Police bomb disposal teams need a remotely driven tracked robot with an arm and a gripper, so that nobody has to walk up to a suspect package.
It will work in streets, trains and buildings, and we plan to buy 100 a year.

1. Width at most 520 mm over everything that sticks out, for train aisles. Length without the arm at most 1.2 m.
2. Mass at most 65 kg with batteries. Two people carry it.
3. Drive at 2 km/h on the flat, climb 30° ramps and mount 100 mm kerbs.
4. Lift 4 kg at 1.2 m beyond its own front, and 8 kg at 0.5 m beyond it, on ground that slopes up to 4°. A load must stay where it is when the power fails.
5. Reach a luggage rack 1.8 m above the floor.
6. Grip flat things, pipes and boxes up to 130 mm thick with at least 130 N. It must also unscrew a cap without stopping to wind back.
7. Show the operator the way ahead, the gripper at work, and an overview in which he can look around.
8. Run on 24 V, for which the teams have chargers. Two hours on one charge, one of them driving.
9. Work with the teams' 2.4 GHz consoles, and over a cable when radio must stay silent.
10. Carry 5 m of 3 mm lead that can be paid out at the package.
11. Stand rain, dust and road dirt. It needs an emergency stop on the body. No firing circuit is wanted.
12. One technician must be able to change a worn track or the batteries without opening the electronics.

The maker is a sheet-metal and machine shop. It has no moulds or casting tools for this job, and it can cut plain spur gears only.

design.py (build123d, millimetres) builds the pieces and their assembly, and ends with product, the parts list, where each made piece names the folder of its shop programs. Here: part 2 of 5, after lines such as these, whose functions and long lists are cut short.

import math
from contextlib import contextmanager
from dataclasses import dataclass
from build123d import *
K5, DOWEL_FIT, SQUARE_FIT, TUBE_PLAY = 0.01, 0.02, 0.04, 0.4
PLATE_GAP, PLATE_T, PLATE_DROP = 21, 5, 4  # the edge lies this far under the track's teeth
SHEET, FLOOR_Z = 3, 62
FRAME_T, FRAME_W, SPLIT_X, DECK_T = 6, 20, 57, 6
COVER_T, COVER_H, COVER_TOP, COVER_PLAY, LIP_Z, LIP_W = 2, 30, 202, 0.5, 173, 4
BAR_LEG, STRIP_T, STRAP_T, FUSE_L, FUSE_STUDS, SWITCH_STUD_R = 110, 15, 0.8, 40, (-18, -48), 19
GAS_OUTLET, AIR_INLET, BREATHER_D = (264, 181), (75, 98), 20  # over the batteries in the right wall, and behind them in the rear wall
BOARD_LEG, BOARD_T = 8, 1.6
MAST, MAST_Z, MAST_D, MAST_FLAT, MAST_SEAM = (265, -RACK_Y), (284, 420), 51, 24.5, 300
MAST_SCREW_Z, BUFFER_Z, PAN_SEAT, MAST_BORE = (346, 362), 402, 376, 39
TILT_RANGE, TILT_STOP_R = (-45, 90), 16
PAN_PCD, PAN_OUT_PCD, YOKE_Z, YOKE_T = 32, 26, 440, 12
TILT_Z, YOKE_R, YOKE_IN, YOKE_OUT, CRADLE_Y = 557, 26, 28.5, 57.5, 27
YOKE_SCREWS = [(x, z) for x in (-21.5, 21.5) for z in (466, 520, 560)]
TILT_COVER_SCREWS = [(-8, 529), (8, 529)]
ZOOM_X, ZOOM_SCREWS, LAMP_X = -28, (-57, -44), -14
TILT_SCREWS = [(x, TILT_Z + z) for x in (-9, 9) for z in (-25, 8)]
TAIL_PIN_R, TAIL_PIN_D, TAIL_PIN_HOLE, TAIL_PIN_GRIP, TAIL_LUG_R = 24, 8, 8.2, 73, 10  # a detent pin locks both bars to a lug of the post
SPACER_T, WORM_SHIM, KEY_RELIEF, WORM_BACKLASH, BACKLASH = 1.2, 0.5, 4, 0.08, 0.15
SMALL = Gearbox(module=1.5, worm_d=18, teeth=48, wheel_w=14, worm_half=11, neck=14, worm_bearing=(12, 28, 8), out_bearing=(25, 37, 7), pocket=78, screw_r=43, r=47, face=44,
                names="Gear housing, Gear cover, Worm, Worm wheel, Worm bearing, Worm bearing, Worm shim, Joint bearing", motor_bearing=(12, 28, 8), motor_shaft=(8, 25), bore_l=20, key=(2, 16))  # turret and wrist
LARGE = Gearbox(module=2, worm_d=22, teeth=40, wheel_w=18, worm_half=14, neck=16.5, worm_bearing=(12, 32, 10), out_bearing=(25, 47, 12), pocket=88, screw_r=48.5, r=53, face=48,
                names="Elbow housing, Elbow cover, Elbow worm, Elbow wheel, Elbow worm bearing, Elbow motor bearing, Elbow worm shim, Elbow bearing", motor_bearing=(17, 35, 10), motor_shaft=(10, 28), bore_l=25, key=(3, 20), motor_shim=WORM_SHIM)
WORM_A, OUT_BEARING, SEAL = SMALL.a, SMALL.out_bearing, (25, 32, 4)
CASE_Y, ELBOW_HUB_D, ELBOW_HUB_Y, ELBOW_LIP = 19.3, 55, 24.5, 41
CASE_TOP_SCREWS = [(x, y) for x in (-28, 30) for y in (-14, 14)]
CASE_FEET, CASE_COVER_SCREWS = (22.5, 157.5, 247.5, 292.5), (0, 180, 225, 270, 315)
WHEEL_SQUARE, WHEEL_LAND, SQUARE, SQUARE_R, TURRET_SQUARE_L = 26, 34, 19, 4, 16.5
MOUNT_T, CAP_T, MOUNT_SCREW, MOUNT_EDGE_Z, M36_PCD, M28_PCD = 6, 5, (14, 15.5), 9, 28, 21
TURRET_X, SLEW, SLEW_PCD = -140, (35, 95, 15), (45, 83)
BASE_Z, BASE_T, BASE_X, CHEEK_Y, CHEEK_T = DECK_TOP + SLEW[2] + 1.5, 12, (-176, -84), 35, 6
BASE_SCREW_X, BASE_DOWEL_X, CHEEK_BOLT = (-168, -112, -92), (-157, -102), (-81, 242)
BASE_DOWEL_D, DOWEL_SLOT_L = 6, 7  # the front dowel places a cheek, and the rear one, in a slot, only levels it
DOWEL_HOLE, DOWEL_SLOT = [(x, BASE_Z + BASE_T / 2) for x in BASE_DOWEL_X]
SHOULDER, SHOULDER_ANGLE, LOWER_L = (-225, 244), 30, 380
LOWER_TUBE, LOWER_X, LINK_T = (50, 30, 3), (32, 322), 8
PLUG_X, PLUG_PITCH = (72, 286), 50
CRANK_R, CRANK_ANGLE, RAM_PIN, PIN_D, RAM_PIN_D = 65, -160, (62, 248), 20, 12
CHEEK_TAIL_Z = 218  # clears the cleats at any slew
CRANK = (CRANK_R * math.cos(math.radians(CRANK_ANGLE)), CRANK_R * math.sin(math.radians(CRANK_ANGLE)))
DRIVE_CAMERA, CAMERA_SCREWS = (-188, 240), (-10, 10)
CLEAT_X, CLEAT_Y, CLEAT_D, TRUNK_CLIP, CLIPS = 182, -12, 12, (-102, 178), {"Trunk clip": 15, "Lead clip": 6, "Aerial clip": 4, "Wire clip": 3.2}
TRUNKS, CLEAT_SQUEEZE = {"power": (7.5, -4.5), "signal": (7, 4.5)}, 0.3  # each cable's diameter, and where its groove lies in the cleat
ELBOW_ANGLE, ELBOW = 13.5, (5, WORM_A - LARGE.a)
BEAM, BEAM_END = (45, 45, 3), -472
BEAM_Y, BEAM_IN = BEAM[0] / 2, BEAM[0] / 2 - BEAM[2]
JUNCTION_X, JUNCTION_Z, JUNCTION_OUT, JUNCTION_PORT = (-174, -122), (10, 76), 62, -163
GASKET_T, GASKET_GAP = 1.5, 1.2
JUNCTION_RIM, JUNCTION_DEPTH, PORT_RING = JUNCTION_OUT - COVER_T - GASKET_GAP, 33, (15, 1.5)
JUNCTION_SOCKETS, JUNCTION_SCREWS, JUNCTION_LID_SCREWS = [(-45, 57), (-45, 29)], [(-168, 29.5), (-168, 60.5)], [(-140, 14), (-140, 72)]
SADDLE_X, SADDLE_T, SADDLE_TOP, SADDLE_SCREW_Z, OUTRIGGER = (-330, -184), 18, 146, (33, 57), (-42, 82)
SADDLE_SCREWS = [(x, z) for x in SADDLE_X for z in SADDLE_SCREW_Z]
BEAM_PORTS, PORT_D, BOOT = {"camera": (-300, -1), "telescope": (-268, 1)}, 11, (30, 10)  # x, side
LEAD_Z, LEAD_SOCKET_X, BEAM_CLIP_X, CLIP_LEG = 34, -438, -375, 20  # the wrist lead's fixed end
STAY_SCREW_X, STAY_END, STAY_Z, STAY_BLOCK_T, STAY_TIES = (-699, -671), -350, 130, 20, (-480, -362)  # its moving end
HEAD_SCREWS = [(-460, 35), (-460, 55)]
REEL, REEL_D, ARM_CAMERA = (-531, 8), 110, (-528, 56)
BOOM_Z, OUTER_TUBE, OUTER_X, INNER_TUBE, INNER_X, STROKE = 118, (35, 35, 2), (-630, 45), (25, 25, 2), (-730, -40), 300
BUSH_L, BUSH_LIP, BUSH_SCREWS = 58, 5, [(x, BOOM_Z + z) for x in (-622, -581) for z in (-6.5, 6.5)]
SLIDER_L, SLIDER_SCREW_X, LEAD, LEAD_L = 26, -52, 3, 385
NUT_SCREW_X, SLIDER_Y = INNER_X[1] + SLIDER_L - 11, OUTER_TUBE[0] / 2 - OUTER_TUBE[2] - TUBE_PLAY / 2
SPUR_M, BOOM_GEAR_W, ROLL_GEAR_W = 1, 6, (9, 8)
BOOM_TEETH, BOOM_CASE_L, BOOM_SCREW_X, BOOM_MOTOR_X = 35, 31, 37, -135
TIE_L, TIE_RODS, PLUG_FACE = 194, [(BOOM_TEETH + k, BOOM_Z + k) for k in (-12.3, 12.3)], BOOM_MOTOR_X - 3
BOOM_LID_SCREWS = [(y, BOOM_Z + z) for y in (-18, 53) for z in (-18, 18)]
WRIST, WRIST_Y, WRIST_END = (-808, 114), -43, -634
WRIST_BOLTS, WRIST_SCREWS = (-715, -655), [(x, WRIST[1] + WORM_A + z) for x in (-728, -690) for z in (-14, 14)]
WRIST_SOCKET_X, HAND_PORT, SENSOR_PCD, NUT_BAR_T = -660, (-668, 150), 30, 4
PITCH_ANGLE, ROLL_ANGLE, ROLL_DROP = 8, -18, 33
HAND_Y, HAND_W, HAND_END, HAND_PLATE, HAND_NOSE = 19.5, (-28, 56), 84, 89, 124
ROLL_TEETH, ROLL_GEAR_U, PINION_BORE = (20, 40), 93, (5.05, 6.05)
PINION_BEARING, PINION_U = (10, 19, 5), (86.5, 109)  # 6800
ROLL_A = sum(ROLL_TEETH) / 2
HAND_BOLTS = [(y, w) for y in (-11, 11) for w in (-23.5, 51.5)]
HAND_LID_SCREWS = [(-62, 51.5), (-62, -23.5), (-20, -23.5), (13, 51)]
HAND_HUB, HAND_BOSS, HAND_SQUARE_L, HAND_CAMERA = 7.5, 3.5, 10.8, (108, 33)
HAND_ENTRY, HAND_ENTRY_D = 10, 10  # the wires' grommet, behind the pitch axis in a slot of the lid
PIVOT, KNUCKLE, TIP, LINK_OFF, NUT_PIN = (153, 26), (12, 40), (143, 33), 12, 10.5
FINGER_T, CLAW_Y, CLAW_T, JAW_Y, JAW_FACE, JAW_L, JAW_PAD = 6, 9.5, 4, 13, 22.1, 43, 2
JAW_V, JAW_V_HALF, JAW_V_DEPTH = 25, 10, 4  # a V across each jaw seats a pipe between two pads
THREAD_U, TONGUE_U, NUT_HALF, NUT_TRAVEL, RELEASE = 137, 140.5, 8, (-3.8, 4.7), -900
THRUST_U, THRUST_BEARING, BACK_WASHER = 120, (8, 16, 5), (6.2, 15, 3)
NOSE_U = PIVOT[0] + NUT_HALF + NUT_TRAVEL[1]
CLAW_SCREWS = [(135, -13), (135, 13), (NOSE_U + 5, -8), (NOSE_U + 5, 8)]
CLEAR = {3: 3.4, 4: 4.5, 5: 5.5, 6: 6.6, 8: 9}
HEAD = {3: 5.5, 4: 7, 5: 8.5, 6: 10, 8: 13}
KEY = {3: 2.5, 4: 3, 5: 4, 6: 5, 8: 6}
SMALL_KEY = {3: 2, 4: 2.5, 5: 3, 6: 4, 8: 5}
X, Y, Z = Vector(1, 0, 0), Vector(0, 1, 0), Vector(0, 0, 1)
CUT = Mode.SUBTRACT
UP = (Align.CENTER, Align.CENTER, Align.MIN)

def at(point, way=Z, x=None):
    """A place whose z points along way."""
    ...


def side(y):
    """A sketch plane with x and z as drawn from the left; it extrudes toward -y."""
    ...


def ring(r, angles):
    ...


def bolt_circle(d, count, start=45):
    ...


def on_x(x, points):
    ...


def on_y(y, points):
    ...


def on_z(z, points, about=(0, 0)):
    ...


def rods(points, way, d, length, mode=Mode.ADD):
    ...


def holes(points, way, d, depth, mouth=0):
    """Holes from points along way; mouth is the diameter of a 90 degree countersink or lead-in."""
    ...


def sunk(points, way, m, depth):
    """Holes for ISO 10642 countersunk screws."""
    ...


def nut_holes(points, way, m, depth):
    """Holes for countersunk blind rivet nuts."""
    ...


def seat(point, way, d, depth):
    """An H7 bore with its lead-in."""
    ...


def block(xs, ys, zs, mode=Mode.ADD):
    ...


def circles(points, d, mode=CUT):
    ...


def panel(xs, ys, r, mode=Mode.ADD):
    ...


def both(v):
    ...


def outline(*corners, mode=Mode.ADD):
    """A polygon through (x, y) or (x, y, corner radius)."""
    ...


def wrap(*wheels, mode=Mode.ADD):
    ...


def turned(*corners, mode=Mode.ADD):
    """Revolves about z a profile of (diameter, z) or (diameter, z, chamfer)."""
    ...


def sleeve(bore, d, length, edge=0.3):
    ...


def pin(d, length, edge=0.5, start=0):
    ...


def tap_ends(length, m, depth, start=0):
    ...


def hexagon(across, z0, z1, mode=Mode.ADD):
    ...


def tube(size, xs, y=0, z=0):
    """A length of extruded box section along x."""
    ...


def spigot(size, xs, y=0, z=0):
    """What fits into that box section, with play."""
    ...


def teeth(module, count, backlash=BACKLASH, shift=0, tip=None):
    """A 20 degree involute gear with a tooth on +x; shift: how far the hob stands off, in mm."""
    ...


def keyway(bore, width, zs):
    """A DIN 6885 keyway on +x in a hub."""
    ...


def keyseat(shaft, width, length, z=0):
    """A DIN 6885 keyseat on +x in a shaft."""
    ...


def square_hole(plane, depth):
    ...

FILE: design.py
def make_pan_housing():
    low, top = MAST_Z
    with BuildPart() as p:
        grooves = [c for z in (395, 408) for c in ((54, z), (52, z), (52, z + 2), (54, z + 2))]
        seam = (MAST_D, MAST_SEAM), (MAST_D - 1, MAST_SEAM), (MAST_D - 1, MAST_SEAM + 1), (MAST_D, MAST_SEAM + 1)
        turned((MAST_BORE, low, 0.5), (MAST_D, low, 0.5), *seam, (MAST_D, 385), (54, 385, 1), *grooves, (54, top, 0.5), (44, top, 0.5), (44, PAN_SEAT), (24, PAN_SEAT), (24, PAN_SEAT - 5), (MAST_BORE, PAN_SEAT - 5))
        for s in (-1, 1):
            block((s * MAST_FLAT, s * 30), both(20), MAST_Z, CUT)
        holes([(MAST_FLAT, 0, z) for z in MAST_SCREW_Z], -X, 5, 6)
        holes(on_z(PAN_SEAT, bolt_circle(PAN_PCD, 4)), -Z, CLEAR[3], 5)
        holes([(0, -30, low + 6)], Y, CLEAR[3], 60)
    return p.part


def make_pan_cap():
    with BuildPart() as p:
        turned((16, -4), (49, -4, 1), (49, 0), (MAST_BORE - 0.1, 0), (MAST_BORE - 0.1, 11, 0.5), (30, 11), (30, 1), (16, 1))
        holes([(-13.7, 0, 1)], -Z, 2.5, 5)  # drain
        holes([(0, -30, 6)], Y, 3, 60)
    return p.part


def make_mast_buffer():
    with BuildPart() as p:
        with BuildSketch():
            RectangleRounded(20, 34, 3)
        extrude(amount=15)
    return p.part


def make_pan_table():
    with BuildPart() as p:
        turned((12, MAST_Z[1] + 4), (34.1, MAST_Z[1] + 4), (34.1, MAST_Z[1] + 1, 0.5), (55, MAST_Z[1] + 1, 1), (55, YOKE_Z, 2), (12, YOKE_Z))
        holes(on_z(YOKE_Z, bolt_circle(PAN_OUT_PCD, 4)), -Z, CLEAR[3], 20)
    return p.part


def make_yoke_base():
    with BuildPart() as p:
        block(both(YOKE_R), both(YOKE_IN), (0, YOKE_T))
        holes([(0, 0)], Z, 8, YOKE_T)  # for the gland
        holes(bolt_circle(PAN_OUT_PCD, 4), Z, CLEAR[3], YOKE_T)
        for s in (-1, 1):
            holes([(x, s * YOKE_IN, YOKE_T / 2) for x in both(10)], -s * Y, 4, 12)
    return p.part


def yoke_arm(y, thickness):
    with BuildSketch(side(y)) as arm:
        panel(both(YOKE_R), (YOKE_Z - 3, TILT_Z), 3)
        with Locations((0, TILT_Z - 10)):
            SlotCenterToCenter(20, 2 * YOKE_R, rotation=90)
    extrude(arm.sketch, thickness)


def yoke_feet():
    return [(x, YOKE_Z + YOKE_T / 2) for x in both(10)]


def make_tilt_housing():
    with BuildPart() as p:
        yoke_arm(-YOKE_IN, YOKE_OUT - YOKE_IN)
        with BuildSketch(side(-YOKE_IN - 3)):
            panel(both(17.5), (YOKE_Z, TILT_Z + 17), 5.5)
        extrude(amount=30, mode=CUT)
        holes(on_y(-YOKE_IN, yoke_feet()), -Y, CLEAR[4], 3)
        sunk(on_y(-YOKE_IN, TILT_SCREWS), -Y, 3, 3)
        holes(on_y(-YOKE_IN, [(0, TILT_Z), (0, 470)]), -Y, 11, 3)
        holes(on_y(-YOKE_OUT, YOKE_SCREWS), Y, 3, 9)
    return p.part


def make_tilt_cover():
    with BuildPart() as p:
        yoke_arm(-YOKE_OUT, 2)
        holes(on_y(-YOKE_OUT, YOKE_SCREWS + TILT_COVER_SCREWS), -Y, CLEAR[3], 2)
    return p.part


def make_yoke_arm():
    with BuildPart() as p:
        yoke_arm(YOKE_IN + 6, 6)
        holes(on_y(YOKE_IN, yoke_feet()), Y, CLEAR[4], 6)
        holes([(0, YOKE_IN, TILT_Z)], Y, 6.1, 6)
        with BuildSketch(side(YOKE_IN + 6)):  # the stop pin meets the slot's ends a degree beyond the range
            with BuildLine():
                swing = CenterArc((0, TILT_Z), TILT_STOP_R, 90 - TILT_RANGE[1], TILT_RANGE[1] - TILT_RANGE[0])
            SlotArc(swing, 5.6)
        extrude(amount=6, mode=CUT)
    return p.part


def make_camera_cradle():
    """About the tilt axis."""
    with BuildPart() as p:
        with BuildSketch(side(0)):
            outline((-12, -12, 8), (12, -12, 8), (16, 32, 3), (-64, 32, 3), (-64, 20, 3))
        extrude(amount=CRADLE_Y, both=True)
        block((-70, 20), both(20.2), (-20, 25), CUT)
        seat((0, -CRADLE_Y, 0), Y, 6, 7)
        holes([(0, CRADLE_Y, 0)], -Y, 5, 7)
        holes([(0, CRADLE_Y, TILT_STOP_R)], -Y, 5 - DOWEL_FIT, 7)
        holes([(0, 3.4 - CRADLE_Y, -12)], Z, 3, 12)
        sunk([(x, 0, 32) for x in ZOOM_SCREWS], -Z, 4, 7)
        sunk([(x + LAMP_X, 0, 25) for x in CAMERA_SCREWS], Z, 4, 7)
    return p.part


# ======== Worm gearbox
def mount_screws():
    return [(a, b) for a in both(MOUNT_SCREW[0]) for b in both(MOUNT_SCREW[1])]


def housing(g):
    top = g.a + BEAM_IN
    with BuildSketch(side(0)) as flank:
        Circle(g.r)
        Rectangle(2 * g.face, top, align=(Align.CENTER, Align.MIN))
        fillet(flank.vertices().filter_by_position(Axis.Y, 1, g.r), 10.5)
    extrude(flank.sketch, CASE_Y, both=True)
    holes([(0, -CASE_Y, 0)], Y, 2 * g.r + 0.4, 3)
    block(both(g.r), (-CASE_Y, 3 - CASE_Y), (0, g.a - 20), CUT)
    seat((0, 3 - CASE_Y, 0), Y, g.pocket, CASE_Y - 3 + g.shoulder)
    holes([(-g.face, 0, g.a)], X, g.worm_bearing[1] - 4, 2 * g.face)
    for s in (-1, 1):
        holes([(s * g.face, y, g.a + z) for y, z in mount_screws()], -s * X, 3, 9)
    holes(on_z(top, CASE_TOP_SCREWS), -Z, 5, 10)
    holes(on_y(3 - CASE_Y, ring(g.screw_r, CASE_COVER_SCREWS)), Y, 3, 9)
    for s, (_, seat_d, seat_w) in ((-1, g.motor_bearing), (1, g.worm_bearing)):
        seat((s * g.face, 0, g.a), -s * X, seat_d, seat_w + 1)


def make_gear_housing():
    with BuildPart() as p:
        housing(SMALL)
        seat((0, SMALL.shoulder, 0), Y, *SMALL.out_bearing[1:])
        holes([(0, 0, 0)], Y, SEAL[1], CASE_Y)
        holes(on_y(CASE_Y, ring(SMALL.screw_r, CASE_FEET)), -Y, 4, 10)
    return p.part


def make_elbow_housing():
    with BuildPart() as p:
        housing(LARGE)
        rods([(0, CASE_Y, 0)], Y, ELBOW_HUB_D, ELBOW_HUB_Y - CASE_Y)
        seat((0, LARGE.shoulder, 0), Y, *LARGE.out_bearing[1:])
        holes([(0, 0, 0)], Y, ELBOW_LIP, ELBOW_HUB_Y)
    return p.part


def cover(g, *outside):
    """outside: the profile from the bearing's shoulder to the outer face."""
    inside, (_, d, width) = CASE_Y - g.shoulder, g.out_bearing
    turned(*outside, (2 * g.r, 0), (2 * g.r, 3), (g.pocket - 0.04, 3), (g.pocket - 0.04, 5.5, 0.5), (d + 7, 5.5), (d + 7, inside, 0.5), (d, inside, 0.5), (d, inside - width), (outside[0][0], inside - width))
    sunk(ring(g.screw_r, [-a for a in CASE_COVER_SCREWS]), Z, 3, 3)


def make_gear_cover():
    with BuildPart() as p:
        cover(SMALL, (SEAL[1], 0, 0.3))
    return p.part


def make_elbow_cover():
    with BuildPart() as p:
        cover(LARGE, (ELBOW_LIP, CASE_Y - ELBOW_HUB_Y, 0.3), (ELBOW_HUB_D, CASE_Y - ELBOW_HUB_Y, 0.5), (ELBOW_HUB_D, 0))
    return p.part


def make_motor_plate():
    with BuildPart() as p:
        with BuildSketch():
            RectangleRounded(2 * CASE_Y, 2 * CASE_Y, 4)
            Circle(10, mode=CUT)
            circles(mount_screws(), CLEAR[3])
        extrude(amount=MOUNT_T)
        sunk(bolt_circle(M36_PCD, 4, 0), Z, 3, MOUNT_T)
        holes([(CASE_Y, y, MOUNT_T / 2) for y in both(MOUNT_EDGE_Z)], -X, 3, 7)
    return p.part


def make_worm_cap():
    with BuildPart() as p:
        with BuildSketch():
            RectangleRounded(2 * CASE_Y, 2 * CASE_Y, 1.5)
        extrude(amount=CAP_T)
        sunk(on_z(CAP_T, mount_screws()), -Z, 3, CAP_T)
    return p.part


def worm_journals(g):
    """Diameter, start and end of the far and the motor's journal."""
    far = WORM_SHIM - g.face
    return (g.worm_bearing[0] + K5, far, far + g.worm_bearing[2]), (g.motor_bearing[0] + K5, g.end - g.motor_bearing[2], g.end)


def worm_blank(g, to_grind=0):
    tip, run_out, collar = g.worm_d + 2 * g.module, g.worm_half + 2.25 * g.module, g.motor_bearing[0] + 5
    (far_journal, far, far_seat), (journal, drive, _) = [(d + to_grind, a, b) for d, a, b in worm_journals(g)]
    rise = 4 * g.lead + 2  # the threading tool runs in ahead of the collar
    with BuildPart() as p:
        turned((0, far), (far_journal, far, 0.5), (far_journal, far_seat), (g.neck, far_seat), (g.neck, -run_out), (tip, -g.worm_half), (tip, g.worm_half), (g.neck, run_out),
               (g.neck, rise), (collar, rise + (collar - g.neck) / 2), (collar, drive), (journal, drive), (journal, g.end, 0.5), (0, g.end))
        seat((0, 0, g.end), -Z, g.motor_shaft[0], g.bore_l)
    return p.part


def key_relief(g):
    """Where the slotting tool runs out of the blind keyway, into a cross hole."""
    return g.end - g.bore_l + KEY_RELIEF / 2 + 0.5


def worm_gap(g, r):
    """Width of the worm's groove at radius r."""
    return g.lead / 2 + 2 * (r - g.worm_d / 2) * math.tan(math.radians(20))


def worm(g):  # one start, right hand, hardened and polished
    root, over = g.worm_d / 2 - 1.25 * g.module, g.worm_d / 2 + g.module + 0.3
    section = Face(Wire.make_polygon([(r, 0, s * worm_gap(g, r) / 2) for r, s in ((root, -1), (over, -1), (over, 1), (root, 1))]))
    groove = Solid.sweep(section, Edge.make_helix(g.lead, g.lead, g.worm_d / 2), is_frenet=True)
    blank = worm_blank(g).rotate(Axis.Z, 100)
    with BuildPart() as p:
        add(blank)
        for k in range(-4, 4):
            add(Pos(0, 0, k * g.lead) * groove, mode=CUT)
        holes([(g.neck, 0, key_relief(g))], -X, KEY_RELIEF, g.neck)
        keyway(g.motor_shaft[0], g.key[0], (key_relief(g), g.end))
    return p.part


def make_worm():
    return worm(SMALL)


def make_elbow_worm():
    return worm(LARGE)


def wheel_bore():
    a, corner = (WHEEL_SQUARE - SQUARE_FIT) / 2, 1.5
    return [(x * c - y * s, x * s + y * c) for c, s in ((1, 0), (0, 1), (-1, 0), (0, -1)) for x, y in ((a, corner - a), (a, a - corner))]


def throat_shift(g, z):
    """How far the worm's flanks stand back at z from the wheel's middle."""
    r = (g.worm_d - g.module) / 2
    return math.hypot(r, z) - r


def throat(g):
    """(z, tip radius) across the wheel's face: hollow round the worm, level toward the sides."""
    r, zs = g.worm_d / 2 - g.module, [g.wheel_w * k / 8 for k in range(-4, 5)]
    return [(z, g.a - math.sqrt(r ** 2 - min(abs(z), g.wheel_w / 4) ** 2)) for z in zs]


def make_worm_wheel(g):  # throated, of cast tin bronze; it runs in synthetic gear grease
    r = g.module * g.teeth / 2
    crown = lambda z: 0.1 * g.module * min(1, 4 * abs(z) / g.wheel_w)  # the flanks are eased toward the sides, which draws the grease in
    sections = [Pos(0, 0, z) * Rot(0, 0, math.degrees(z * g.module / g.worm_d / r)) * teeth(g.module, g.teeth, WORM_BACKLASH + crown(z), throat_shift(g, z), tip) for z, tip in throat(g)]
    with BuildPart() as p:
        loft(sections, ruled=True, clean=False)
        with BuildSketch():
            outline(*wheel_bore())
            circles(bolt_circle(r + 14, 8, 22.5), 2 * round(r / 6.5), Mode.ADD)
        extrude(amount=g.wheel_w, both=True, mode=CUT, clean=False)
    return p.part


def make_wheel_spacer():
    with BuildPart() as p:
        with BuildSketch():
            Circle(14.7)
            Circle(OUT_BEARING[0] / 2 + 0.15, mode=CUT)
        extrude(amount=SPACER_T)
    return p.part


def output_shaft(g, cover_side, closed_side):
    """Each side is (end of the journal, length of the driving square). Wheel and hubs are pressed onto their squares."""
    journal, half = g.out_bearing[0] + K5, g.wheel_w / 2
    low, high = -sum(cover_side), sum(closed_side)
    lead_in = lambda end: 1.6 if end[1] else 0.5
    turned((0, low), (journal, low, lead_in(cover_side)), (journal, -half), (WHEEL_LAND, -half, 0.5), (WHEEL_LAND, half, 0.5), (journal, half), (journal, high, lead_in(closed_side)), (0, high))
    with BuildSketch() as flats:
        Circle(WHEEL_LAND)
        Rectangle(WHEEL_SQUARE, WHEEL_SQUARE, mode=CUT)
    extrude(flats.sketch, g.wheel_w, both=True, mode=CUT)
    for s, (start, length) in ((-1, cover_side), (1, closed_side)):
        if length:
            with BuildSketch(Plane.XY.offset(s * start)) as waste:
                Circle(journal)
                RectangleRounded(SQUARE + SQUARE_FIT, SQUARE + SQUARE_FIT, SQUARE_R, mode=CUT)
            extrude(waste.sketch, s * length, mode=CUT)
            holes([(0, 0, s * (start + length))], -s * Z, 6, 18)


def make_turret_shaft():  # its shoulder stands clear of the base, which seats on the turret bearing alone
    with BuildPart() as p:
        output_shaft(SMALL, (CASE_Y + 1, 0), (CASE_Y + DECK_T + SLEW[2] - 4, TURRET_SQUARE_L))
    return p.part


def make_elbow_shaft():
    with BuildPart() as p:
        output_shaft(LARGE, *[(LOWER_TUBE[0] / 2, LINK_T - 0.2)] * 2)
    return p.part


def make_wrist_shaft():
    with BuildPart() as p:
        output_shaft(SMALL, (-WRIST_Y - HAND_Y - HAND_BOSS, HAND_SQUARE_L), (CASE_Y + 1, 0))
        holes([(0, 0, CASE_Y + 1)], -Z, 6.1, 3)  # for the sensor's magnet
    return p.part


# ======== Turret and lower arm
def make_turret_base():
    with BuildPart() as p:
        block([x - TURRET_X for x in BASE_X], both(CHEEK_Y), (0, BASE_T))
        rods([(0, 0)], -Z, 56, 1.5)
        rods([(0, 0)], -Z, SLEW[0] - 0.04, 4.5)
        square_hole(Plane.XY.offset(-5), BASE_T + 5)
        holes(on_z(BASE_T, bolt_circle(SLEW_PCD[0], 8)), -Z, CLEAR[4], 15)
        holes(on_z(BASE_T, bolt_circle(SLEW_PCD[0], 8)), -Z, 8, 4.5)
        for s in (-1, 1):
            holes([(x - TURRET_X, s * CHEEK_Y, BASE_T / 2) for x in BASE_SCREW_X], -s * Y, 6, 15)
            holes([(x - TURRET_X, s * CHEEK_Y, BASE_T / 2) for x in BASE_DOWEL_X], -s * Y, BASE_DOWEL_D - DOWEL_FIT, 10)
    return p.part


def make_turret_cheek():
    (x, z), (rx, rz) = SHOULDER, RAM_PIN
    with BuildPart() as p:
        with BuildSketch():
            outline((x - 32, z + 28, 28), (x - 32, z - 22, 30), (BASE_X[0] - 4, BASE_Z, 8), (BASE_X[1] + 2, BASE_Z, 8), (-6, CHEEK_TAIL_Z, 20), (rx + 14, CHEEK_TAIL_Z, 14), (rx + 14, rz + 13, 12), (rx - 11, rz + 13, 10),
                    (rx - 17, rz - 7.5, 6), (2, rz - 7.5, 8), (-4, z + 28, 8))
            outline((-158, 186, 6), (-96, 186, 6), (-96, 250, 8), (-158, 250, 8), mode=CUT)
            circles([SHOULDER], PIN_D)
            circles([RAM_PIN], RAM_PIN_D)
            circles([TRUNK_CLIP], 4)
            circles([CHEEK_BOLT], 8)
            circles([DOWEL_HOLE], BASE_DOWEL_D)
            with Locations(DOWEL_SLOT):
                SlotOverall(DOWEL_SLOT_L, BASE_DOWEL_D + DOWEL_FIT, mode=CUT)
            circles([(bx, BASE_Z + BASE_T / 2) for bx in BASE_SCREW_X], CLEAR[6])
        extrude(amount=CHEEK_T)
        sunk([(DRIVE_CAMERA[0] + dx, DRIVE_CAMERA[1]) for dx in CAMERA_SCREWS], Z, 4, CHEEK_T)
    return p.part


def pivot_pin(d, half):
    with BuildPart() as p:
        pin(d - 0.04, 2 * half, 0.8, -half)
        tap_ends(2 * half, 6, 15, -half)
    return p.part


def make_shoulder_pin():
    return pivot_pin(PIN_D, CHEEK_Y + CHEEK_T)


def make_anchor_pin():
    return pivot_pin(RAM_PIN_D, CHEEK_Y + CHEEK_T)


def make_crank_pin():
    half = LOWER_TUBE[0] / 2 + LINK_T
    with BuildPart() as p:
        turned((0, -half), (RAM_PIN_D + 0.04, -half, 0.8), (RAM_PIN_D + 0.04, half), (16, half), (16, half + 1.4, 0.4), (0, half + 1.4))
    return p.part


def make_pin_spacer():
    with BuildPart() as p:
        sleeve(RAM_PIN_D + 0.2, 18, 14.8)
    return p.part


def plug_screws(x):
    return [(x + dx, 0) for dx in both(PLUG_PITCH / 2)]


def shoulder_crank(z, way):
    """z: the outer face, from which the screws are sunk."""
    with BuildPart() as p:
        with BuildSketch():
            wrap((*CRANK, 13), (0, 0, 27))
            wrap((0, 0, 27), (PLUG_X[0] + PLUG_PITCH / 2, 0, 15))
            circles([(0, 0)], 23)
            circles([CRANK], RAM_PIN_D)
        extrude(amount=LINK_T)
        sunk(on_z(z, plug_screws(PLUG_X[0])), way, 8, LINK_T)
    return p.part


def make_left_crank():
    return shoulder_crank(LINK_T, -Z)


def make_right_crank():
    return shoulder_crank(0, Z)


def make_lower_tube():
    with BuildPart() as p:
        tube(LOWER_TUBE, LOWER_X)
        holes(on_y(-30, plug_screws(PLUG_X[0]) + plug_screws(PLUG_X[1])), Y, 8.2, 60)
        for s in (-1, 1):
            nut_holes([(CLEAT_X, CLEAT_Y, s * LOWER_TUBE[1] / 2)], -s * Z, 4, LOWER_TUBE[2])
    return p.part


def make_tube_plug():
    with BuildPart() as p:
        spigot(LOWER_TUBE, both(PLUG_PITCH / 2 + 10))
        holes(on_y(-30, plug_screws(0)), Y, 8, 60)
        holes([(0, 0, -15)], Z, 32, 30)
    return p.part


def make_elbow_cheek():
    with BuildPart() as p:
        with BuildSketch():
            wrap((PLUG_X[1] - PLUG_PITCH / 2, 0, 15), (LOWER_L, 0, 30))
            circles(plug_screws(PLUG_X[1]), 8.2)
            circles(on_z(0, bolt_circle(36, 4, 0), (LOWER_L, 0)), 4)
        extrude(amount=LINK_T)
        square_hole(Plane((LOWER_L, 0, 0), X, Z), LINK_T)
    return p.part

def make_elbow_cap():
    with BuildPart() as p:
        turned((CLEAR[6], 0), (49, 0, 0.3), (49, 10, 2.5), (11, 10), (11, 4), (CLEAR[6], 4))
        holes(bolt_circle(36, 4, 0), Z, CLEAR[4], 10)
    return p.part


def make_cable_cleat():
    """Straddles the lower arm's left side and presses each trunk against it in a groove of its own."""
    y, z = LOWER_TUBE[0] / 2, LOWER_TUBE[1] / 2
    with BuildPart() as p:
        with BuildSketch(Plane.YZ):
            outline((-5, -z - 5, 2), (-5, z + 5, 2), (-y - 4, z + 5, 5), (-y - CLEAT_D - 4, 7, 6), (-y - CLEAT_D - 4, -7, 6), (-y - 4, -z - 5, 5))
            panel((-y, 10), both(z), 3, CUT)
            for d, level in TRUNKS.values():
                with Locations((-y, level)):
                    SlotOverall(2 * (d - CLEAT_SQUEEZE), d, mode=CUT)
        extrude(amount=7, both=True)
        holes([(0, CLEAT_Y, -25)], Z, CLEAR[4], 50)
    return p.part


# ======== Upper arm
def gearbox_tube(g, xs, x, way, y, z):
    """A box section whose end takes a gear housing that stands at x and faces way."""
    tube(BEAM, xs, y, z)
    with BuildSketch(Plane.XY.offset(z - BEAM_Y)) as notch:
        panel((x - way * (g.face + 4), x + way * (g.face + 15)), (y - BEAM_IN, y + BEAM_IN), 4)
    extrude(notch.sketch, BEAM[2], mode=CUT)
    holes([(x + way * a, y + b, z + BEAM_Y) for a, b in CASE_TOP_SCREWS], -Z, CLEAR[5], BEAM[2])


def beam_clip():
    return BEAM_CLIP_X, LEAD_Z + CLIPS["Lead clip"] / 2 + 6


def make_beam():
    with BuildPart() as p:
        gearbox_tube(LARGE, (BEAM_END, ELBOW[0] + LARGE.face + CAP_T), ELBOW[0], 1, 0, WORM_A)
        for s in (-1, 1):
            nut_holes(on_y(s * BEAM_Y, SADDLE_SCREWS), -s * Y, 5, BEAM[2])
        holes(on_y(-BEAM_Y, HEAD_SCREWS), Y, CLEAR[4], BEAM[0])
        nut_holes(on_y(-BEAM_Y, JUNCTION_SCREWS), Y, 4, BEAM[2])
        holes([(JUNCTION_PORT, -BEAM_Y, WORM_A)], Y, 14, BEAM[2])
        nut_holes(on_y(BEAM_Y, [beam_clip()]), -Y, 4, BEAM[2])
        holes([(LEAD_SOCKET_X, BEAM_Y, LEAD_Z)], -Y, 12, BEAM[2])
        for x, s in BEAM_PORTS.values():
            holes([(x, s * BEAM_Y, WORM_A)], -s * Y, PORT_D, BEAM[2])
    return p.part


def junction_room(mode=Mode.ADD):
    (x0, x1), (z0, z1), (low, high) = JUNCTION_X, JUNCTION_Z, (WORM_A - 10, WORM_A + 10)
    outline((x1 - 3, z0 + 3, 4.2), (x1 - 3, z1 - 3, 4.2), (x1 - 13, z1 - 3, 4.2), (x1 - 13, z1 - 9, 1), (x0 + 11, z1 - 9, 4.2), (x0 + 11, high, 1), (x0 + 3, high, 4.2),
            (x0 + 3, low, 4.2), (x0 + 11, low, 1), (x0 + 11, z0 + 9, 4.2), (x1 - 13, z0 + 9, 1), (x1 - 13, z0 + 3, 4.2), mode=mode)


def make_junction_box():
    """Closed toward the beam but for a port with an O-ring; its sockets are nutted and soldered under the lid."""
    with BuildPart() as p:
        with BuildSketch(side(-BEAM_Y)):
            panel(JUNCTION_X, JUNCTION_Z, 4)
        extrude(amount=JUNCTION_RIM - BEAM_Y)
        with BuildSketch(side(JUNCTION_DEPTH - JUNCTION_RIM)):
            junction_room()
        extrude(amount=JUNCTION_DEPTH, mode=CUT)
        holes([(JUNCTION_PORT, -BEAM_Y, WORM_A)], -Y, 14, 5)
        holes([(JUNCTION_PORT, -BEAM_Y, WORM_A)], -Y, PORT_RING[0] + 2 * PORT_RING[1], 0.8 * PORT_RING[1])
        holes(on_x(JUNCTION_X[1], JUNCTION_SOCKETS), -X, 16.5, 4)
        holes(on_y(-JUNCTION_RIM, JUNCTION_SCREWS), Y, CLEAR[4], 40)
        holes(on_y(-JUNCTION_RIM, JUNCTION_LID_SCREWS), Y, 3, 9)
    return p.part


def junction_face():
    panel(JUNCTION_X, JUNCTION_Z, 4)
    circles(JUNCTION_SCREWS, CLEAR[4])
    circles(JUNCTION_LID_SCREWS, CLEAR[3])


def make_junction_gasket():
    with BuildPart() as p:
        with BuildSketch():
            junction_face()
            junction_room(CUT)
        extrude(amount=GASKET_T)
    return p.part


def make_junction_lid():
    with BuildPart() as p:
        with BuildSketch():
            junction_face()
        extrude(amount=COVER_T)
    return p.part


def make_saddle():
    """Straddles the beam, holds the telescope under its knob and carries an accessory post."""
    half, top, (socket_y, shelf) = OUTER_TUBE[0] / 2, WORM_A + BEAM_Y, OUTRIGGER
    fork = BEAM_Y + 0.15  # the beam's paint takes half of this play
    with BuildPart() as p:
        with BuildSketch(Plane.YZ):
            outline((fork, 25), (BEAM_Y + 4, 25), (BEAM_Y + 4, shelf, 6), (half + 4, 96, 6), (half + 4, SADDLE_TOP - 5, 4), (8, SADDLE_TOP, 4), (-8, SADDLE_TOP, 4), (-half - 4, SADDLE_TOP - 5, 4),
                    (-half - 4, shelf, 6), (-72, shelf, 8), (-72, 20, 4), (-58, 20, 4), (-58, shelf - 9, 4), (-BEAM_Y - 4, shelf - 9, 4), (-BEAM_Y - 4, 25), (-fork, 25), (-fork, top, 3), (fork, top, 3))
            panel(both(half + TUBE_PLAY / 2), (BOOM_Z - half, BOOM_Z + half + TUBE_PLAY), 3, CUT)
            circles([(y, BOOM_Z + z) for y in both(half - 2) for z in both(half - 2)], 6)  # corner reliefs
            panel(both(15), (top + 6, BOOM_Z - half - 6), 5, CUT)
        extrude(amount=SADDLE_T / 2, both=True)
        holes([(0, 0, SADDLE_TOP)], -Z, 8, 12)
        holes([(0, socket_y, shelf)], -Z, 12, 9)
        holes([(0, -BEAM_Y - 4, z) for z in SADDLE_SCREW_Z], Y, CLEAR[5], BEAM[0] + 8)
        holes([(0, -72, z) for z in SADDLE_SCREW_Z], Y, 9, 14)  # accessory seats, and the driver's way to the screws
        holes([(-SADDLE_T / 2, -65, SADDLE_SCREW_Z[1])], X, 4, SADDLE_T / 2)
    return p.part


def make_head_bracket():
    with BuildPart() as p:
        spigot(BEAM, (BEAM_END, BEAM_END + 20), 0, WORM_A)
        block((BEAM_END - 3, BEAM_END), both(BEAM_Y), (WORM_A - BEAM_Y, WORM_A + BEAM_Y))
        with BuildSketch(side(8 - BEAM_Y)):
            outline((BEAM_END, WORM_A - BEAM_Y), (BEAM_END, WORM_A + BEAM_Y), (REEL[0] - 18, WORM_A + BEAM_Y, 8), (REEL[0] - 14, REEL[1] - 14, 12), (REEL[0] + 12, REEL[1] - 14, 12), (REEL[0] + 30, WORM_A - BEAM_Y, 10))
            circles([REEL], 8.2)
        extrude(amount=8)
        sunk([(ARM_CAMERA[0] + x, 8 - BEAM_Y, ARM_CAMERA[1]) for x in CAMERA_SCREWS], -Y, 4, 8)
        for s in (-1, 1):
            holes(on_y(s * BEAM_IN, HEAD_SCREWS), -s * Y, 4, 11)
    return p.part


def make_lead_reel():
    with BuildPart() as p:
        turned((8.3, 0, 0.3), (REEL_D, 0, 3), (REEL_D, 9), (64, 9), (64, 19), (REEL_D, 19), (REEL_D, 24, 1.5), (8.3, 24, 0.3))
    return p.part


def make_outer_tube():
    half = OUTER_TUBE[0] / 2
    with BuildPart() as p:
        tube(OUTER_TUBE, OUTER_X, 0, BOOM_Z)
        holes(on_y(-half, BUSH_SCREWS), Y, 4, OUTER_TUBE[2])
        holes([(BOOM_SCREW_X, y, BOOM_Z - half) for y in both(11)], Z, CLEAR[4], 2 * half)
        holes([(x, 0, BOOM_Z + half) for x in SADDLE_X], -Z, 6, OUTER_TUBE[2])  # for the knobs' dog points
    return p.part


def make_guide_bush():
    """Slides in from the front. Four screws in the tube's 2 mm wall stand in its side as pins, in shear only."""
    x, half = OUTER_X[0], (INNER_TUBE[0] + TUBE_PLAY) / 2
    with BuildPart() as p:
        spigot(OUTER_TUBE, (x, x + BUSH_L), 0, BOOM_Z)
        with BuildSketch(Plane.YZ.offset(x)):
            panel(both(18.5), (BOOM_Z - 18.5, BOOM_Z + 18.5), 3)
        extrude(amount=-BUSH_LIP)
        block((x - BUSH_LIP, x + BUSH_L), both(half), (BOOM_Z - half, BOOM_Z + half), CUT)
        holes(on_y(-16, BUSH_SCREWS), Y, 4.1, 4)
    return p.part


def stop_screw_x():
    return OUTER_X[0] + BUSH_L + STROKE + 3.8


def make_inner_tube():
    half = INNER_TUBE[0] / 2
    with BuildPart() as p:
        tube(INNER_TUBE, INNER_X, 0, BOOM_Z)
        holes([(x, -half, BOOM_Z) for x in WRIST_BOLTS], Y, CLEAR[6], INNER_TUBE[2])
        holes([(x, half, BOOM_Z) for x in WRIST_BOLTS], -Y, 11.5, INNER_TUBE[2])  # the screws' heads pass this wall
        holes([(SLIDER_SCREW_X, -half, BOOM_Z)], Y, CLEAR[4], 2 * half)
        holes([(stop_screw_x(), -half, BOOM_Z)], Y, 4, 2 * half)
        nut_holes([(x, half, BOOM_Z) for x in STAY_SCREW_X], -Y, 4, INNER_TUBE[2])
    return p.part


def make_stay_block():
    with BuildPart() as p:
        block((STAY_SCREW_X[0] - 7, STAY_SCREW_X[1] + 7), (BOOM_Z - 6, BOOM_Z + 6), (0, STAY_BLOCK_T))
        holes([(x, BOOM_Z) for x in STAY_SCREW_X], Z, CLEAR[4], STAY_BLOCK_T)
    return p.part


def make_lead_stay():
    """Travels with the inner tube and carries the wrist lead back to a short rolling loop"""
    front, knee = STAY_SCREW_X[0] - 7, STAY_SCREW_X[1] + 10
    with BuildPart() as p:
        with BuildSketch():
            outline((front, BOOM_Z - 6, 3), (knee, BOOM_Z - 6, 10), (knee + 40, STAY_Z - 5, 10), (STAY_END, STAY_Z - 5, 4), (STAY_END, STAY_Z + 5, 4), (knee + 38, STAY_Z + 5, 10), (knee, BOOM_Z + 6, 10), (front, BOOM_Z + 6, 3))
            circles([(x, BOOM_Z) for x in STAY_SCREW_X], CLEAR[4])
        extrude(amount=4)
    return p.part


def make_nut_carrier():
    x = INNER_X[1]
    with BuildPart() as p:
        spigot(OUTER_TUBE, (x, x + SLIDER_L), 0, BOOM_Z)
        spigot(INNER_TUBE, (x - 24, x), 0, BOOM_Z)
        holes([(x - 24, 0, BOOM_Z)], X, 13, 60)
        seat((x + SLIDER_L, 0, BOOM_Z), -X, 22, 22)
        holes([(SLIDER_SCREW_X, -12, BOOM_Z)], Y, 5, 24)
        for s in (-1, 1):
            sunk([(NUT_SCREW_X, s * SLIDER_Y, BOOM_Z)], -s * Y, 4, 6)
    return p.part


def make_boom_gear_case():
    x, motor_y = OUTER_X[1], BOOM_TEETH
    with BuildPart() as p:
        with BuildSketch(Plane.YZ.offset(x)):
            panel((-23, motor_y + 23), (BOOM_Z - 23, BOOM_Z + 23), 5)
        extrude(amount=BOOM_CASE_L)
        spigot(OUTER_TUBE, (x - 22, x), 0, BOOM_Z)
        with BuildSketch(Plane.YZ.offset(x + 5)):
            wrap((0, BOOM_Z, 20), (motor_y, BOOM_Z, 20))
        extrude(amount=BOOM_CASE_L, mode=CUT)
        holes([(x - 22, 0, BOOM_Z)], X, 18, 30)
        seat((x - 22, 0, BOOM_Z), X, 22, 7)
        seat((x + 5, 0, BOOM_Z), -X, 22, 7)
        holes([(x, motor_y, BOOM_Z)], X, 13, 5)
        holes(on_x(x, TIE_RODS), X, 3, 5)
        sunk([(x + 5, motor_y + a, BOOM_Z + b) for a, b in bolt_circle(M28_PCD, 4)], -X, 3, 5)
        holes(on_x(x + BOOM_CASE_L, BOOM_LID_SCREWS), -X, 3, 9)
        for s in (-1, 1):
            holes([(BOOM_SCREW_X, y, BOOM_Z + s * 15.4) for y in both(11)], -s * Z, 4, 8.5)
    return p.part


def make_boom_gear_lid():
    with BuildPart() as p:
        with BuildSketch():
            panel((-23, BOOM_TEETH + 23), (BOOM_Z - 23, BOOM_Z + 23), 5)
            circles(BOOM_LID_SCREWS, CLEAR[3])
        extrude(amount=2)
    return p.part


def hub_gear(count, width, length):
    """A module 1 spur gear with a set screw in its hub."""
    extrude(teeth(SPUR_M, count), width, Z)
    turned((0, width), (16, width), (16, length, 0.5), (0, length))
    holes([(8, 0, (width + length) / 2)], -X, 4, 8)


def make_boom_gear():
    with BuildPart() as p:
        hub_gear(BOOM_TEETH, BOOM_GEAR_W, 14)
        holes([(0, 0, 0)], Z, 6, 14, 6.6)
    return p.part


def make_motor_tube():
    with BuildPart() as p:
        tube(OUTER_TUBE, (BOOM_MOTOR_X, OUTER_X[1]), BOOM_TEETH, BOOM_Z)
    return p.part


def make_motor_tube_plug():
    with BuildPart() as p:
        spigot(OUTER_TUBE, (BOOM_MOTOR_X, BOOM_MOTOR_X + 3), BOOM_TEETH, BOOM_Z)
        with BuildSketch(Plane.YZ.offset(PLUG_FACE)):
            with Locations((BOOM_TEETH, BOOM_Z)):
                RectangleRounded(*OUTER_TUBE)
        extrude(amount=BOOM_MOTOR_X - PLUG_FACE)
        holes(on_x(PLUG_FACE, TIE_RODS), X, CLEAR[3], 6)
        holes([(PLUG_FACE, BOOM_TEETH, BOOM_Z)], X, 12, 6)
    return p.part


# ======== Wrist
def make_wrist_block():
    face, half = WRIST_Y + BEAM_Y, INNER_TUBE[0] / 2
    front, rear = INNER_X[0] - 6, OUTER_X[0] - BUSH_LIP
    with BuildPart() as p:
        with BuildSketch(side(-half)):
            outline((front, BOOM_Z - 17), (rear, BOOM_Z - 17), (rear, BOOM_Z + 24, 4), (-680, 180, 6), (front, 180, 4))
            circles(WRIST_SCREWS, CLEAR[5])
            circles([(x, BOOM_Z) for x in WRIST_BOLTS], 6)
            circles([HAND_PORT], 8)
        extrude(amount=-half - face)
        for s in (-1, 1):
            block((front, rear), (-half, half - 2), (BOOM_Z + s * (half + TUBE_PLAY / 2), BOOM_Z + s * 17))
    return p.part


def wrist_side_screws():
    return [(WRIST[0] + SMALL.face + MOUNT_T / 2, WRIST_Y - BEAM_Y, WRIST[1] + WORM_A + z) for z in both(MOUNT_EDGE_Z)]


def make_wrist_tube():
    z = WRIST[1] + WORM_A
    with BuildPart() as p:
        gearbox_tube(SMALL, (WRIST[0] - SMALL.face - CAP_T, WRIST_END), WRIST[0], -1, WRIST_Y, z)
        holes(wrist_side_screws(), Y, CLEAR[3], BEAM[2])
        holes(on_y(WRIST_Y + BEAM_Y, WRIST_SCREWS), -Y, CLEAR[5], BEAM[2])
        holes([(WRIST_SOCKET_X, WRIST_Y - BEAM_Y, z + 6)], Y, 12, BEAM[2])
        holes(on_y(WRIST_Y + BEAM_Y, [HAND_PORT]), -Y, 8.5, BEAM[2])
        holes([(WRIST_END - 5, WRIST_Y - 9, z - BEAM_Y)], Z, CLEAR[3], BEAM[1])
    return p.part


def make_nut_bar():  # lies in the tube's corner; its tail reaches the mouth, where it is held
    xs, corner, tail = (WRIST_SCREWS[0][0], WRIST_SCREWS[-1][0]), 5.3, WRIST_END - 10
    with BuildPart() as p:
        with BuildSketch():
            outline((xs[0] - 6, -4.2, 2), (xs[1] + 6, -4.2, 2), (xs[1] + 12, 1.3, 2), (tail, 1.3, 1), (tail, corner, 1), (xs[0] - 6, corner, 2))
            circles([(x, 0) for x in xs], 5)
        extrude(amount=NUT_BAR_T / 2, both=True)
    return p.part


def make_wrist_cap():
    with BuildPart() as p:
        spigot(BEAM, (-9, 0))
        with BuildSketch(Plane.YZ):
            RectangleRounded(*BEAM)
        extrude(amount=2)
        holes([(2, 8, 6)], -X, 12, 11)
        holes([(-9, 8, 6)], X, 18, 5)
        for s in (-1, 1):
            holes([(-5, -9, s * BEAM_IN)], -s * Z, 3, 8)
    return p.part


def make_sensor_cover():
    with BuildPart() as p:
        turned((22.2, 3.5), (74, 3.5), (74, 0), (2 * SMALL.r + 2, 0), (2 * SMALL.r + 2, 8, 1), (22.2, 8))
        block(both(50), (-50, 0.5 - BEAM_Y), (0, 3.5), CUT)  # lies over the wrist tube's wall
        holes(ring(SMALL.screw_r, [-a for a in CASE_FEET]), Z, CLEAR[4], 8)
        holes(on_z(8, bolt_circle(SENSOR_PCD, 2, 0)), -Z, 3, 5)
    return p.part


# ======== Hand: about the roll axis, x = -u
def hand_outline():
    low, high = HAND_W
    outline((-HAND_END, low), (8, low, 12), (22, 8, 20), (22, high, 10), (-HAND_END, high))


def make_hand_body():
    low, high = HAND_W
    with BuildPart() as p:
        with BuildSketch(side(HAND_Y - 2)):
            hand_outline()
        extrude(amount=2 * HAND_Y - 2)
        with BuildSketch(side(HAND_Y)):
            outline((-HAND_END - 9, low + 9), (6, low + 9, 6), (17, 10, 10), (17, high - 9, 6), (-HAND_END - 9, high - 9))
        extrude(amount=2 * HAND_Y - HAND_HUB, mode=CUT)
        with BuildSketch(side(HAND_Y)):
            outline((-HAND_END - 9, low + 9), (-17, low + 9, 6), (-17, high - 9, 6), (-HAND_END - 9, high - 9))
        extrude(amount=2 * HAND_Y - 4, mode=CUT)
        rods([(0, -HAND_Y, ROLL_DROP)], -Y, 36, HAND_BOSS)
        square_hole(Plane((0, -HAND_Y - HAND_BOSS, ROLL_DROP), X, Y), HAND_HUB + HAND_BOSS)
        holes(on_x(-HAND_END, HAND_BOLTS), X, 4, 13)
        holes(on_y(HAND_Y - 2, HAND_LID_SCREWS), -Y, 3, 9)
    return p.part


def make_hand_lid():
    with BuildPart() as p:
        with BuildSketch():
            hand_outline()
            circles(HAND_LID_SCREWS, CLEAR[3])
            wrap((HAND_ENTRY, ROLL_DROP, HAND_ENTRY_D / 2), (HAND_ENTRY + 20, ROLL_DROP, HAND_ENTRY_D / 2), mode=CUT)
        extrude(amount=2)
    return p.part


def hand_motor_screws():
    return [(a, w + b) for w in (0, ROLL_A) for a, b in bolt_circle(M28_PCD, 4)]


def make_hand_motor_plate():
    """Along the roll axis z = u, and y = w."""
    with BuildPart() as p:
        with BuildSketch(Plane.XY.offset(HAND_END)):
            panel(both(25), HAND_W, 8)
            circles(HAND_BOLTS, CLEAR[4])
            circles([(0, 0), (0, ROLL_A)], 13)
        extrude(amount=HAND_PLATE - HAND_END)
        sunk(on_z(HAND_PLATE, hand_motor_screws()), -Z, 3, 5)
    return p.part


def make_roll_case():
    with BuildPart() as p:
        with BuildSketch(Plane.XY.offset(HAND_PLATE)):
            panel(both(25), HAND_W, 8)
            circles(HAND_BOLTS, CLEAR[4])
            Circle(16.5, mode=CUT)
        extrude(amount=HAND_NOSE - HAND_PLATE)
        holes([(0, 0, HAND_PLATE)], Z, 44, ROLL_GEAR_U + 10 - HAND_PLATE)
        holes([(0, ROLL_A, HAND_PLATE)], Z, 26, ROLL_GEAR_U + 10 - HAND_PLATE)
        seat((0, ROLL_A, ROLL_GEAR_U + 10), Z, PINION_BEARING[1], PINION_U[1] - ROLL_GEAR_U - 10)
        holes([(0, ROLL_A, PINION_U[1])], Z, 16, 12)
        seat((0, 0, ROLL_GEAR_U + 10), Z, *OUT_BEARING[1:])
        seat((0, 0, HAND_NOSE), -Z, *OUT_BEARING[1:])
        holes(on_z(HAND_NOSE, HAND_BOLTS), -Z, 7.5, 9)
        holes([(25, HAND_CAMERA[1] + 12, HAND_CAMERA[0] + u) for u in CAMERA_SCREWS], -X, 4, 10)
    return p.part


def make_roll_pinion():  # runs between a bush and a ball bearing, so the motor's shaft takes torque only
    (back, front), width, d = (u - ROLL_GEAR_U for u in PINION_U), ROLL_GEAR_W[0], PINION_BEARING[0]
    shoulder = front - PINION_BEARING[2]
    with BuildPart() as p:
        extrude(teeth(SPUR_M, ROLL_TEETH[0]), width, Z)
        turned((0, back), (d, back, 0.4), (d, width), (12, width), (12, shoulder), (d + K5, shoulder), (d + K5, front, 0.4), (0, front))
        Box(*PINION_BORE, 4 * front, mode=CUT)  # takes both flats of the motor's shaft
    return p.part


def make_roll_gear():
    with BuildPart() as p:
        extrude(teeth(SPUR_M, ROLL_TEETH[1]), ROLL_GEAR_W[1], Z)
        Cylinder(14, 10, align=UP)  # the keyway opens through this short collar
        seat((0, 0, 10), -Z, OUT_BEARING[0] + 0.05, 10)
        keyway(OUT_BEARING[0], 4, (0, 10))
    return p.part


def make_roll_spindle():
    d, clip = OUT_BEARING[0] + K5, ROLL_GEAR_U
    with BuildPart() as p:
        turned((16.2, HAND_PLATE + 1, 0.5), (d, HAND_PLATE + 1, 0.5), (d, clip - 1.3), (23.9, clip - 1.3), (23.9, clip), (d, clip), (d, HAND_NOSE), (28.6, HAND_NOSE), (28.6, HAND_NOSE + 1),  # DIN 471 groove
               (44, HAND_NOSE + 1, 0.5), (44, TONGUE_U), (10, TONGUE_U), (10, THRUST_U), (16.2, THRUST_U))
        for s in (-1, 1):
            block((s * CLAW_Y, s * 30), both(30), (129, TONGUE_U), CUT)
        holes([(-CLAW_Y, w, u) for u, w in CLAW_SCREWS[:2]], X, 4, 2 * CLAW_Y)
        keyseat(OUT_BEARING[0], 4, 8, clip + 5)
    return p.part


def make_jaw_screw():  # M8; the slot takes the flats of the motor's shaft
    back, collar = HAND_PLATE + BACK_WASHER[2] + 0.2, THRUST_U - THRUST_BEARING[2]
    with BuildPart() as p:
        turned((0, back), (14, back, 0.5), (14, collar, 0.3), (8, collar), (8, THREAD_U - 3), (6.2, THREAD_U - 3), (6.2, THREAD_U), (8, THREAD_U), (8, NOSE_U - 0.5, 0.9), (0, NOSE_U - 0.5))
        block(both(2.55), both(8), (back, 109), CUT)
    return p.part


def make_jaw_nut():
    with BuildPart() as p:
        Box(2 * CLAW_Y - 0.2, 31, 2 * NUT_HALF)
        for s in (-1, 1):
            block(both(FINGER_T / 2 + 0.25), (s * 5.5, s * 20), both(NUT_HALF), CUT)
        holes([(0, 0, -NUT_HALF)], Z, 8, 2 * NUT_HALF)
        holes([(-CLAW_Y, w, 0) for w in both(NUT_PIN)], X, 5 - DOWEL_FIT, 2 * CLAW_Y)
    return p.part


def make_claw_plate():
    """Claw plates, fingers, links and jaws are drawn flat, x = u and y = w."""
    u, w = PIVOT
    with BuildPart() as p:
        with BuildSketch():
            half = [(129.2, 20, 2), (u - 6, w + LINK_OFF + 8, 6), (u + 9, w + LINK_OFF + 8, 6), (NOSE_U + 11, 13, 6)]
            outline(*half, *[(a, -b, r) for a, b, r in reversed(half)])
            circles(CLAW_SCREWS, CLEAR[4])
            circles([(u, v) for v in both(w)], 8 - DOWEL_FIT)
            circles([(u, v) for v in both(w + LINK_OFF)], 5 - DOWEL_FIT)
        extrude(amount=CLAW_T)
    return p.part


def make_nose_block():
    with BuildPart() as p:
        with BuildSketch():
            panel((NOSE_U, NOSE_U + 10), both(13), 2)
            circles(CLAW_SCREWS[2:], 4)
        extrude(amount=CLAW_Y, both=True)
    return p.part


def make_finger():
    lever = PIVOT[1] - NUT_PIN
    with BuildPart() as p:
        with BuildSketch():
            wrap((0, 0, 9), (*KNUCKLE, 7))
            wrap((*KNUCKLE, 7), (*TIP, 5.5))
            panel(both(6.8), (-lever - 2.5, 0), 2)
            with Locations((0, -lever - 3)):
                SlotCenterToCenter(7, 5.1, rotation=90, mode=CUT)
            circles([(0, 0)], 8.05)
            circles([TIP], 5.05)
        extrude(amount=FINGER_T / 2, both=True)
    return p.part


def make_finger_link():
    with BuildPart() as p:
        with BuildSketch():
            wrap((0, 0, 5.5), (*KNUCKLE, 5.5))
            wrap((*KNUCKLE, 5.5), (*TIP, 5.5))
            circles([(0, 0), TIP], 5.05)
        extrude(amount=FINGER_T / 2, both=True)
    return p.part


def make_jaw():
    """About the finger's pin."""
    with BuildPart() as p:
        with BuildSketch():
            groove = [(JAW_V - JAW_V_HALF, -JAW_FACE), (JAW_V, JAW_V_DEPTH - JAW_FACE, 6.5), (JAW_V + JAW_V_HALF, -JAW_FACE)]
            outline((-8, -JAW_FACE, 1), *groove, (JAW_L, -JAW_FACE), (JAW_L, 3 - JAW_FACE), (12, -8, 8), (6, LINK_OFF + 6, 5), (-8, LINK_OFF + 6, 5))
            circles([(0, 0), (0, LINK_OFF)], 5 - DOWEL_FIT)
        extrude(amount=JAW_Y, both=True)
        block((-10, JAW_L), (-10, 30), both(CLAW_Y), CUT)
    return p.part


def make_jaw_pad():
    with BuildPart() as p:
        with BuildSketch():
            panel((JAW_V_HALF, JAW_L - JAW_V), both(JAW_Y), 1)
        extrude(amount=JAW_PAD)
    return p.part


# ======== Bought parts, drawn simply
def shank(m, length):
    return (0, -length), (m, -length, min(0.12 * m, 0.6))


def make_cap_screw(m, length):
    with BuildPart() as p:
        turned(*shank(m, length), (m, 0), (HEAD[m], 0), (HEAD[m], m, m / 10), (0, m))
        hexagon(KEY[m], 0.45 * m, m, CUT)
    return p.part


def make_button_screw(m, length):
    d, h = (1.9 if m < 6 else 1.75) * m, 0.55 * m
    with BuildPart() as p:
        turned(*shank(m, length), (m, 0), (d, 0), (d, 0.15 * h), (0.9 * d, 0.4 * h), (0.44 * d, h), (0, h))
        hexagon(SMALL_KEY[m], 0.4 * h, h, CUT)
    return p.part


def make_sunk_screw(m, length):
    with BuildPart() as p:
        turned(*shank(m, length), (m, -0.62 * m), (2.24 * m, 0), (0, 0))
        hexagon(SMALL_KEY[m], -0.44 * m, 0, CUT)
    return p.part


def make_set_screw(m, length):
    with BuildPart() as p:
        turned(*shank(m, length), (m, 0), (0, 0))
        hexagon(m / 2, -m / 2, 0, CUT)
    return p.part


def make_hex_bolt(m, length):
    with BuildPart() as p:
        turned(*shank(m, length), (m, 0), (0, 0))
        hexagon(HEAD[m], 0, 0.66 * m)
    return p.part


def make_shoulder_screw(length):
    with BuildPart() as p:
        turned(*shank(5, 6), (5, 0), (6, 0), (6, length), (10, length), (10, length + 4.5, 0.5), (0, length + 4.5))
        hexagon(3, length + 2, length + 4.5, CUT)
    return p.part


def make_nut(m, across, height):
    with BuildPart() as p:
        hexagon(across, 0, height)
        holes([(0, 0)], Z, m, height)
    return p.part


def make_ring(bore, d, height):
    with BuildPart() as p:
        turned((bore, 0), (d, 0), (d, height), (bore, height))
    return p.part


def make_lead_nut():
    with BuildPart() as p:
        sleeve(12.1, 22.04, 22, 0.5)
        holes([(-12, 0, 11)], X, 4, 24)
    return p.part


def make_rivet_nut(m):  # as set, without the collar that folds out behind the wall
    with BuildPart() as p:
        turned((m + 0.6, 0), (m + 4, 0), (m + 2, -1), (m + 2, -m - 5), (m, -m - 5), (m, -4.5), (m + 0.6, -4.5))
    return p.part


def make_board_standoff():
    with BuildPart() as p:
        pin(5.4, SHEET + BOARD_LEG, 0.1)
        holes([(0, 0, SHEET + BOARD_LEG)], -Z, 3, 6.5)
    return p.part


def make_insert():
    with BuildPart() as p:
        turned((4, -4), (5, -4), (5, 0), (4, 0))
    return p.part


def make_tie_rod():
    with BuildPart() as p:
        pin(3, TIE_L, 0.36, -TIE_L)
    return p.part


def make_breather():
    with BuildPart() as p:
        turned((0, -6), (BREATHER_D, -6), (BREATHER_D, 0), (23, 0), (23, 14, 1), (0, 14))
        hexagon(24, 0, 4)
        holes([(0, 0, -6)], Z, 16, 18)
        for x, y in bolt_circle(2, 6, 0):
            holes([(7 * x, 7 * y, 8)], Vector(x, y), 6.6, 6)
    return p.part


def make_tail_pin():
    """The ball is drawn pressed in"""
    with BuildPart() as p:
        turned((0, -TAIL_PIN_GRIP - 8.5), (TAIL_PIN_D, -TAIL_PIN_GRIP - 8.5, 1.2), (TAIL_PIN_D, 0), (12, 0, 0.3), (12, 2.5, 0.3), (TAIL_PIN_D, 2.5), (TAIL_PIN_D, 11.5, 0.8), (0, 11.5))
        for s in (-1, 1):
            block((2 * s, TAIL_PIN_D * s), both(TAIL_PIN_D), (2.5, 12), CUT)
        holes([(-2, 0, 8.6)], X, 2.8, 4)
    return p.part


def make_pull_ring():
    with BuildPart() as p:
        with Locations(at((0, 0, 20.2), Y)):
            Torus(11.6, 0.9)
    return p.part


def make_fuse_holder():
    with BuildPart() as p:
        block((-FUSE_L, -7), both(9), (0, 15))
        block((-7, 6), both(6), (0, 2))
        holes([(0, 0)], Z, CLEAR[4], 2)
    return p.part


def make_stud_fuse():
    with BuildPart() as p:
        block((FUSE_STUDS[1] - 7, -7), both(9), (0, 8))
        block((-7, 6), both(6), (0, 2))
        holes([(0, 0)], Z, CLEAR[4], 2)
        for x in FUSE_STUDS:
            rods([(x, 0, 8)], Z, 11, 3)
            stud(x, 0, 11)
    return p.part


def make_dowel(d, length):
    with BuildPart() as p:
        pin(d, length, 0.4)
    return p.part


def make_circlip():
    with BuildPart() as p:
        with BuildSketch():
            with Locations((0, 0.6)):
                Circle(14.4)
            Circle(23.9 / 2, mode=CUT)
            Rectangle(4.2, 20, align=(Align.CENTER, Align.MAX), mode=CUT)
        extrude(amount=1.2)
    return p.part


def make_key(width, length):
    with BuildPart() as p:
        with BuildSketch():
            SlotOverall(length, width)
        extrude(amount=width)
    return p.part


def make_flanged(bore, d, length, flange, thickness):
    """A bush or clinch nut: the flange stands on z = 0, the body below it."""
    with BuildPart() as p:
        turned((bore, -length), (d, -length), (d, 0), (flange, 0), (flange, thickness), (bore, thickness))
    return p.part


def make_grommet(bore, hole, wall, head=None):
    d, height = head or (hole + 4, 2)
    with BuildPart() as p:
        turned((bore, -2), (hole + 3, -2, 0.8), (hole + 3, 0), (hole, 0), (hole, wall), (d, wall), (d, wall + height, 0.4 * height), (bore, wall + height))
    return p.part


def make_o_ring(bore, cord):
    with BuildPart() as p:
        Torus((bore + cord) / 2, cord / 2)
    return p.part


def race(size):
    return size[0] + 0.35 * (size[1] - size[0])


def ball_row(size, play, mode):
    """The balls and their groove, as a plain rib"""
    d, low, high = race(size), size[2] / 2 - 1.5 - play, size[2] / 2 + 1.5 + play
    turned((d - 1, low), (d + 2.4 + 4 * play, low), (d + 2.4 + 4 * play, high), (d - 1, high), mode=mode)


def make_inner_ring(size, balls=False):
    with BuildPart() as p:
        turned((size[0], 0, 0.3), (race(size), 0), (race(size), size[2]), (size[0], size[2], 0.3))
        if balls:
            ball_row(size, 0, Mode.ADD)
    return p.part


def make_outer_ring(size, snap_ring=False):
    with BuildPart() as p:
        turned((race(size) + 0.2, 0), (size[1], 0, 0.3), (size[1], size[2], 0.3), (race(size) + 0.2, size[2]))
        if snap_ring:
            ball_row(size, 0.05, CUT)
            turned((size[1], PLATE_T), (size[1] + 2.8, PLATE_T), (size[1] + 2.8, PLATE_T + 0.85), (size[1], PLATE_T + 0.85))
    return p.part


def make_slew_outer_ring():
    with BuildPart() as p:
        sleeve(66.2, *SLEW[1:])
        holes(bolt_circle(SLEW_PCD[1], 8), Z, CLEAR[4], SLEW[2])
        holes(on_z(SLEW[2], bolt_circle(SLEW_PCD[1], 8)), -Z, 8, 4.4)
    return p.part


def make_slew_inner_ring():
    with BuildPart() as p:
        sleeve(SLEW[0], 66, SLEW[2])
        holes(bolt_circle(SLEW_PCD[0], 8), Z, 4, SLEW[2])
    return p.part
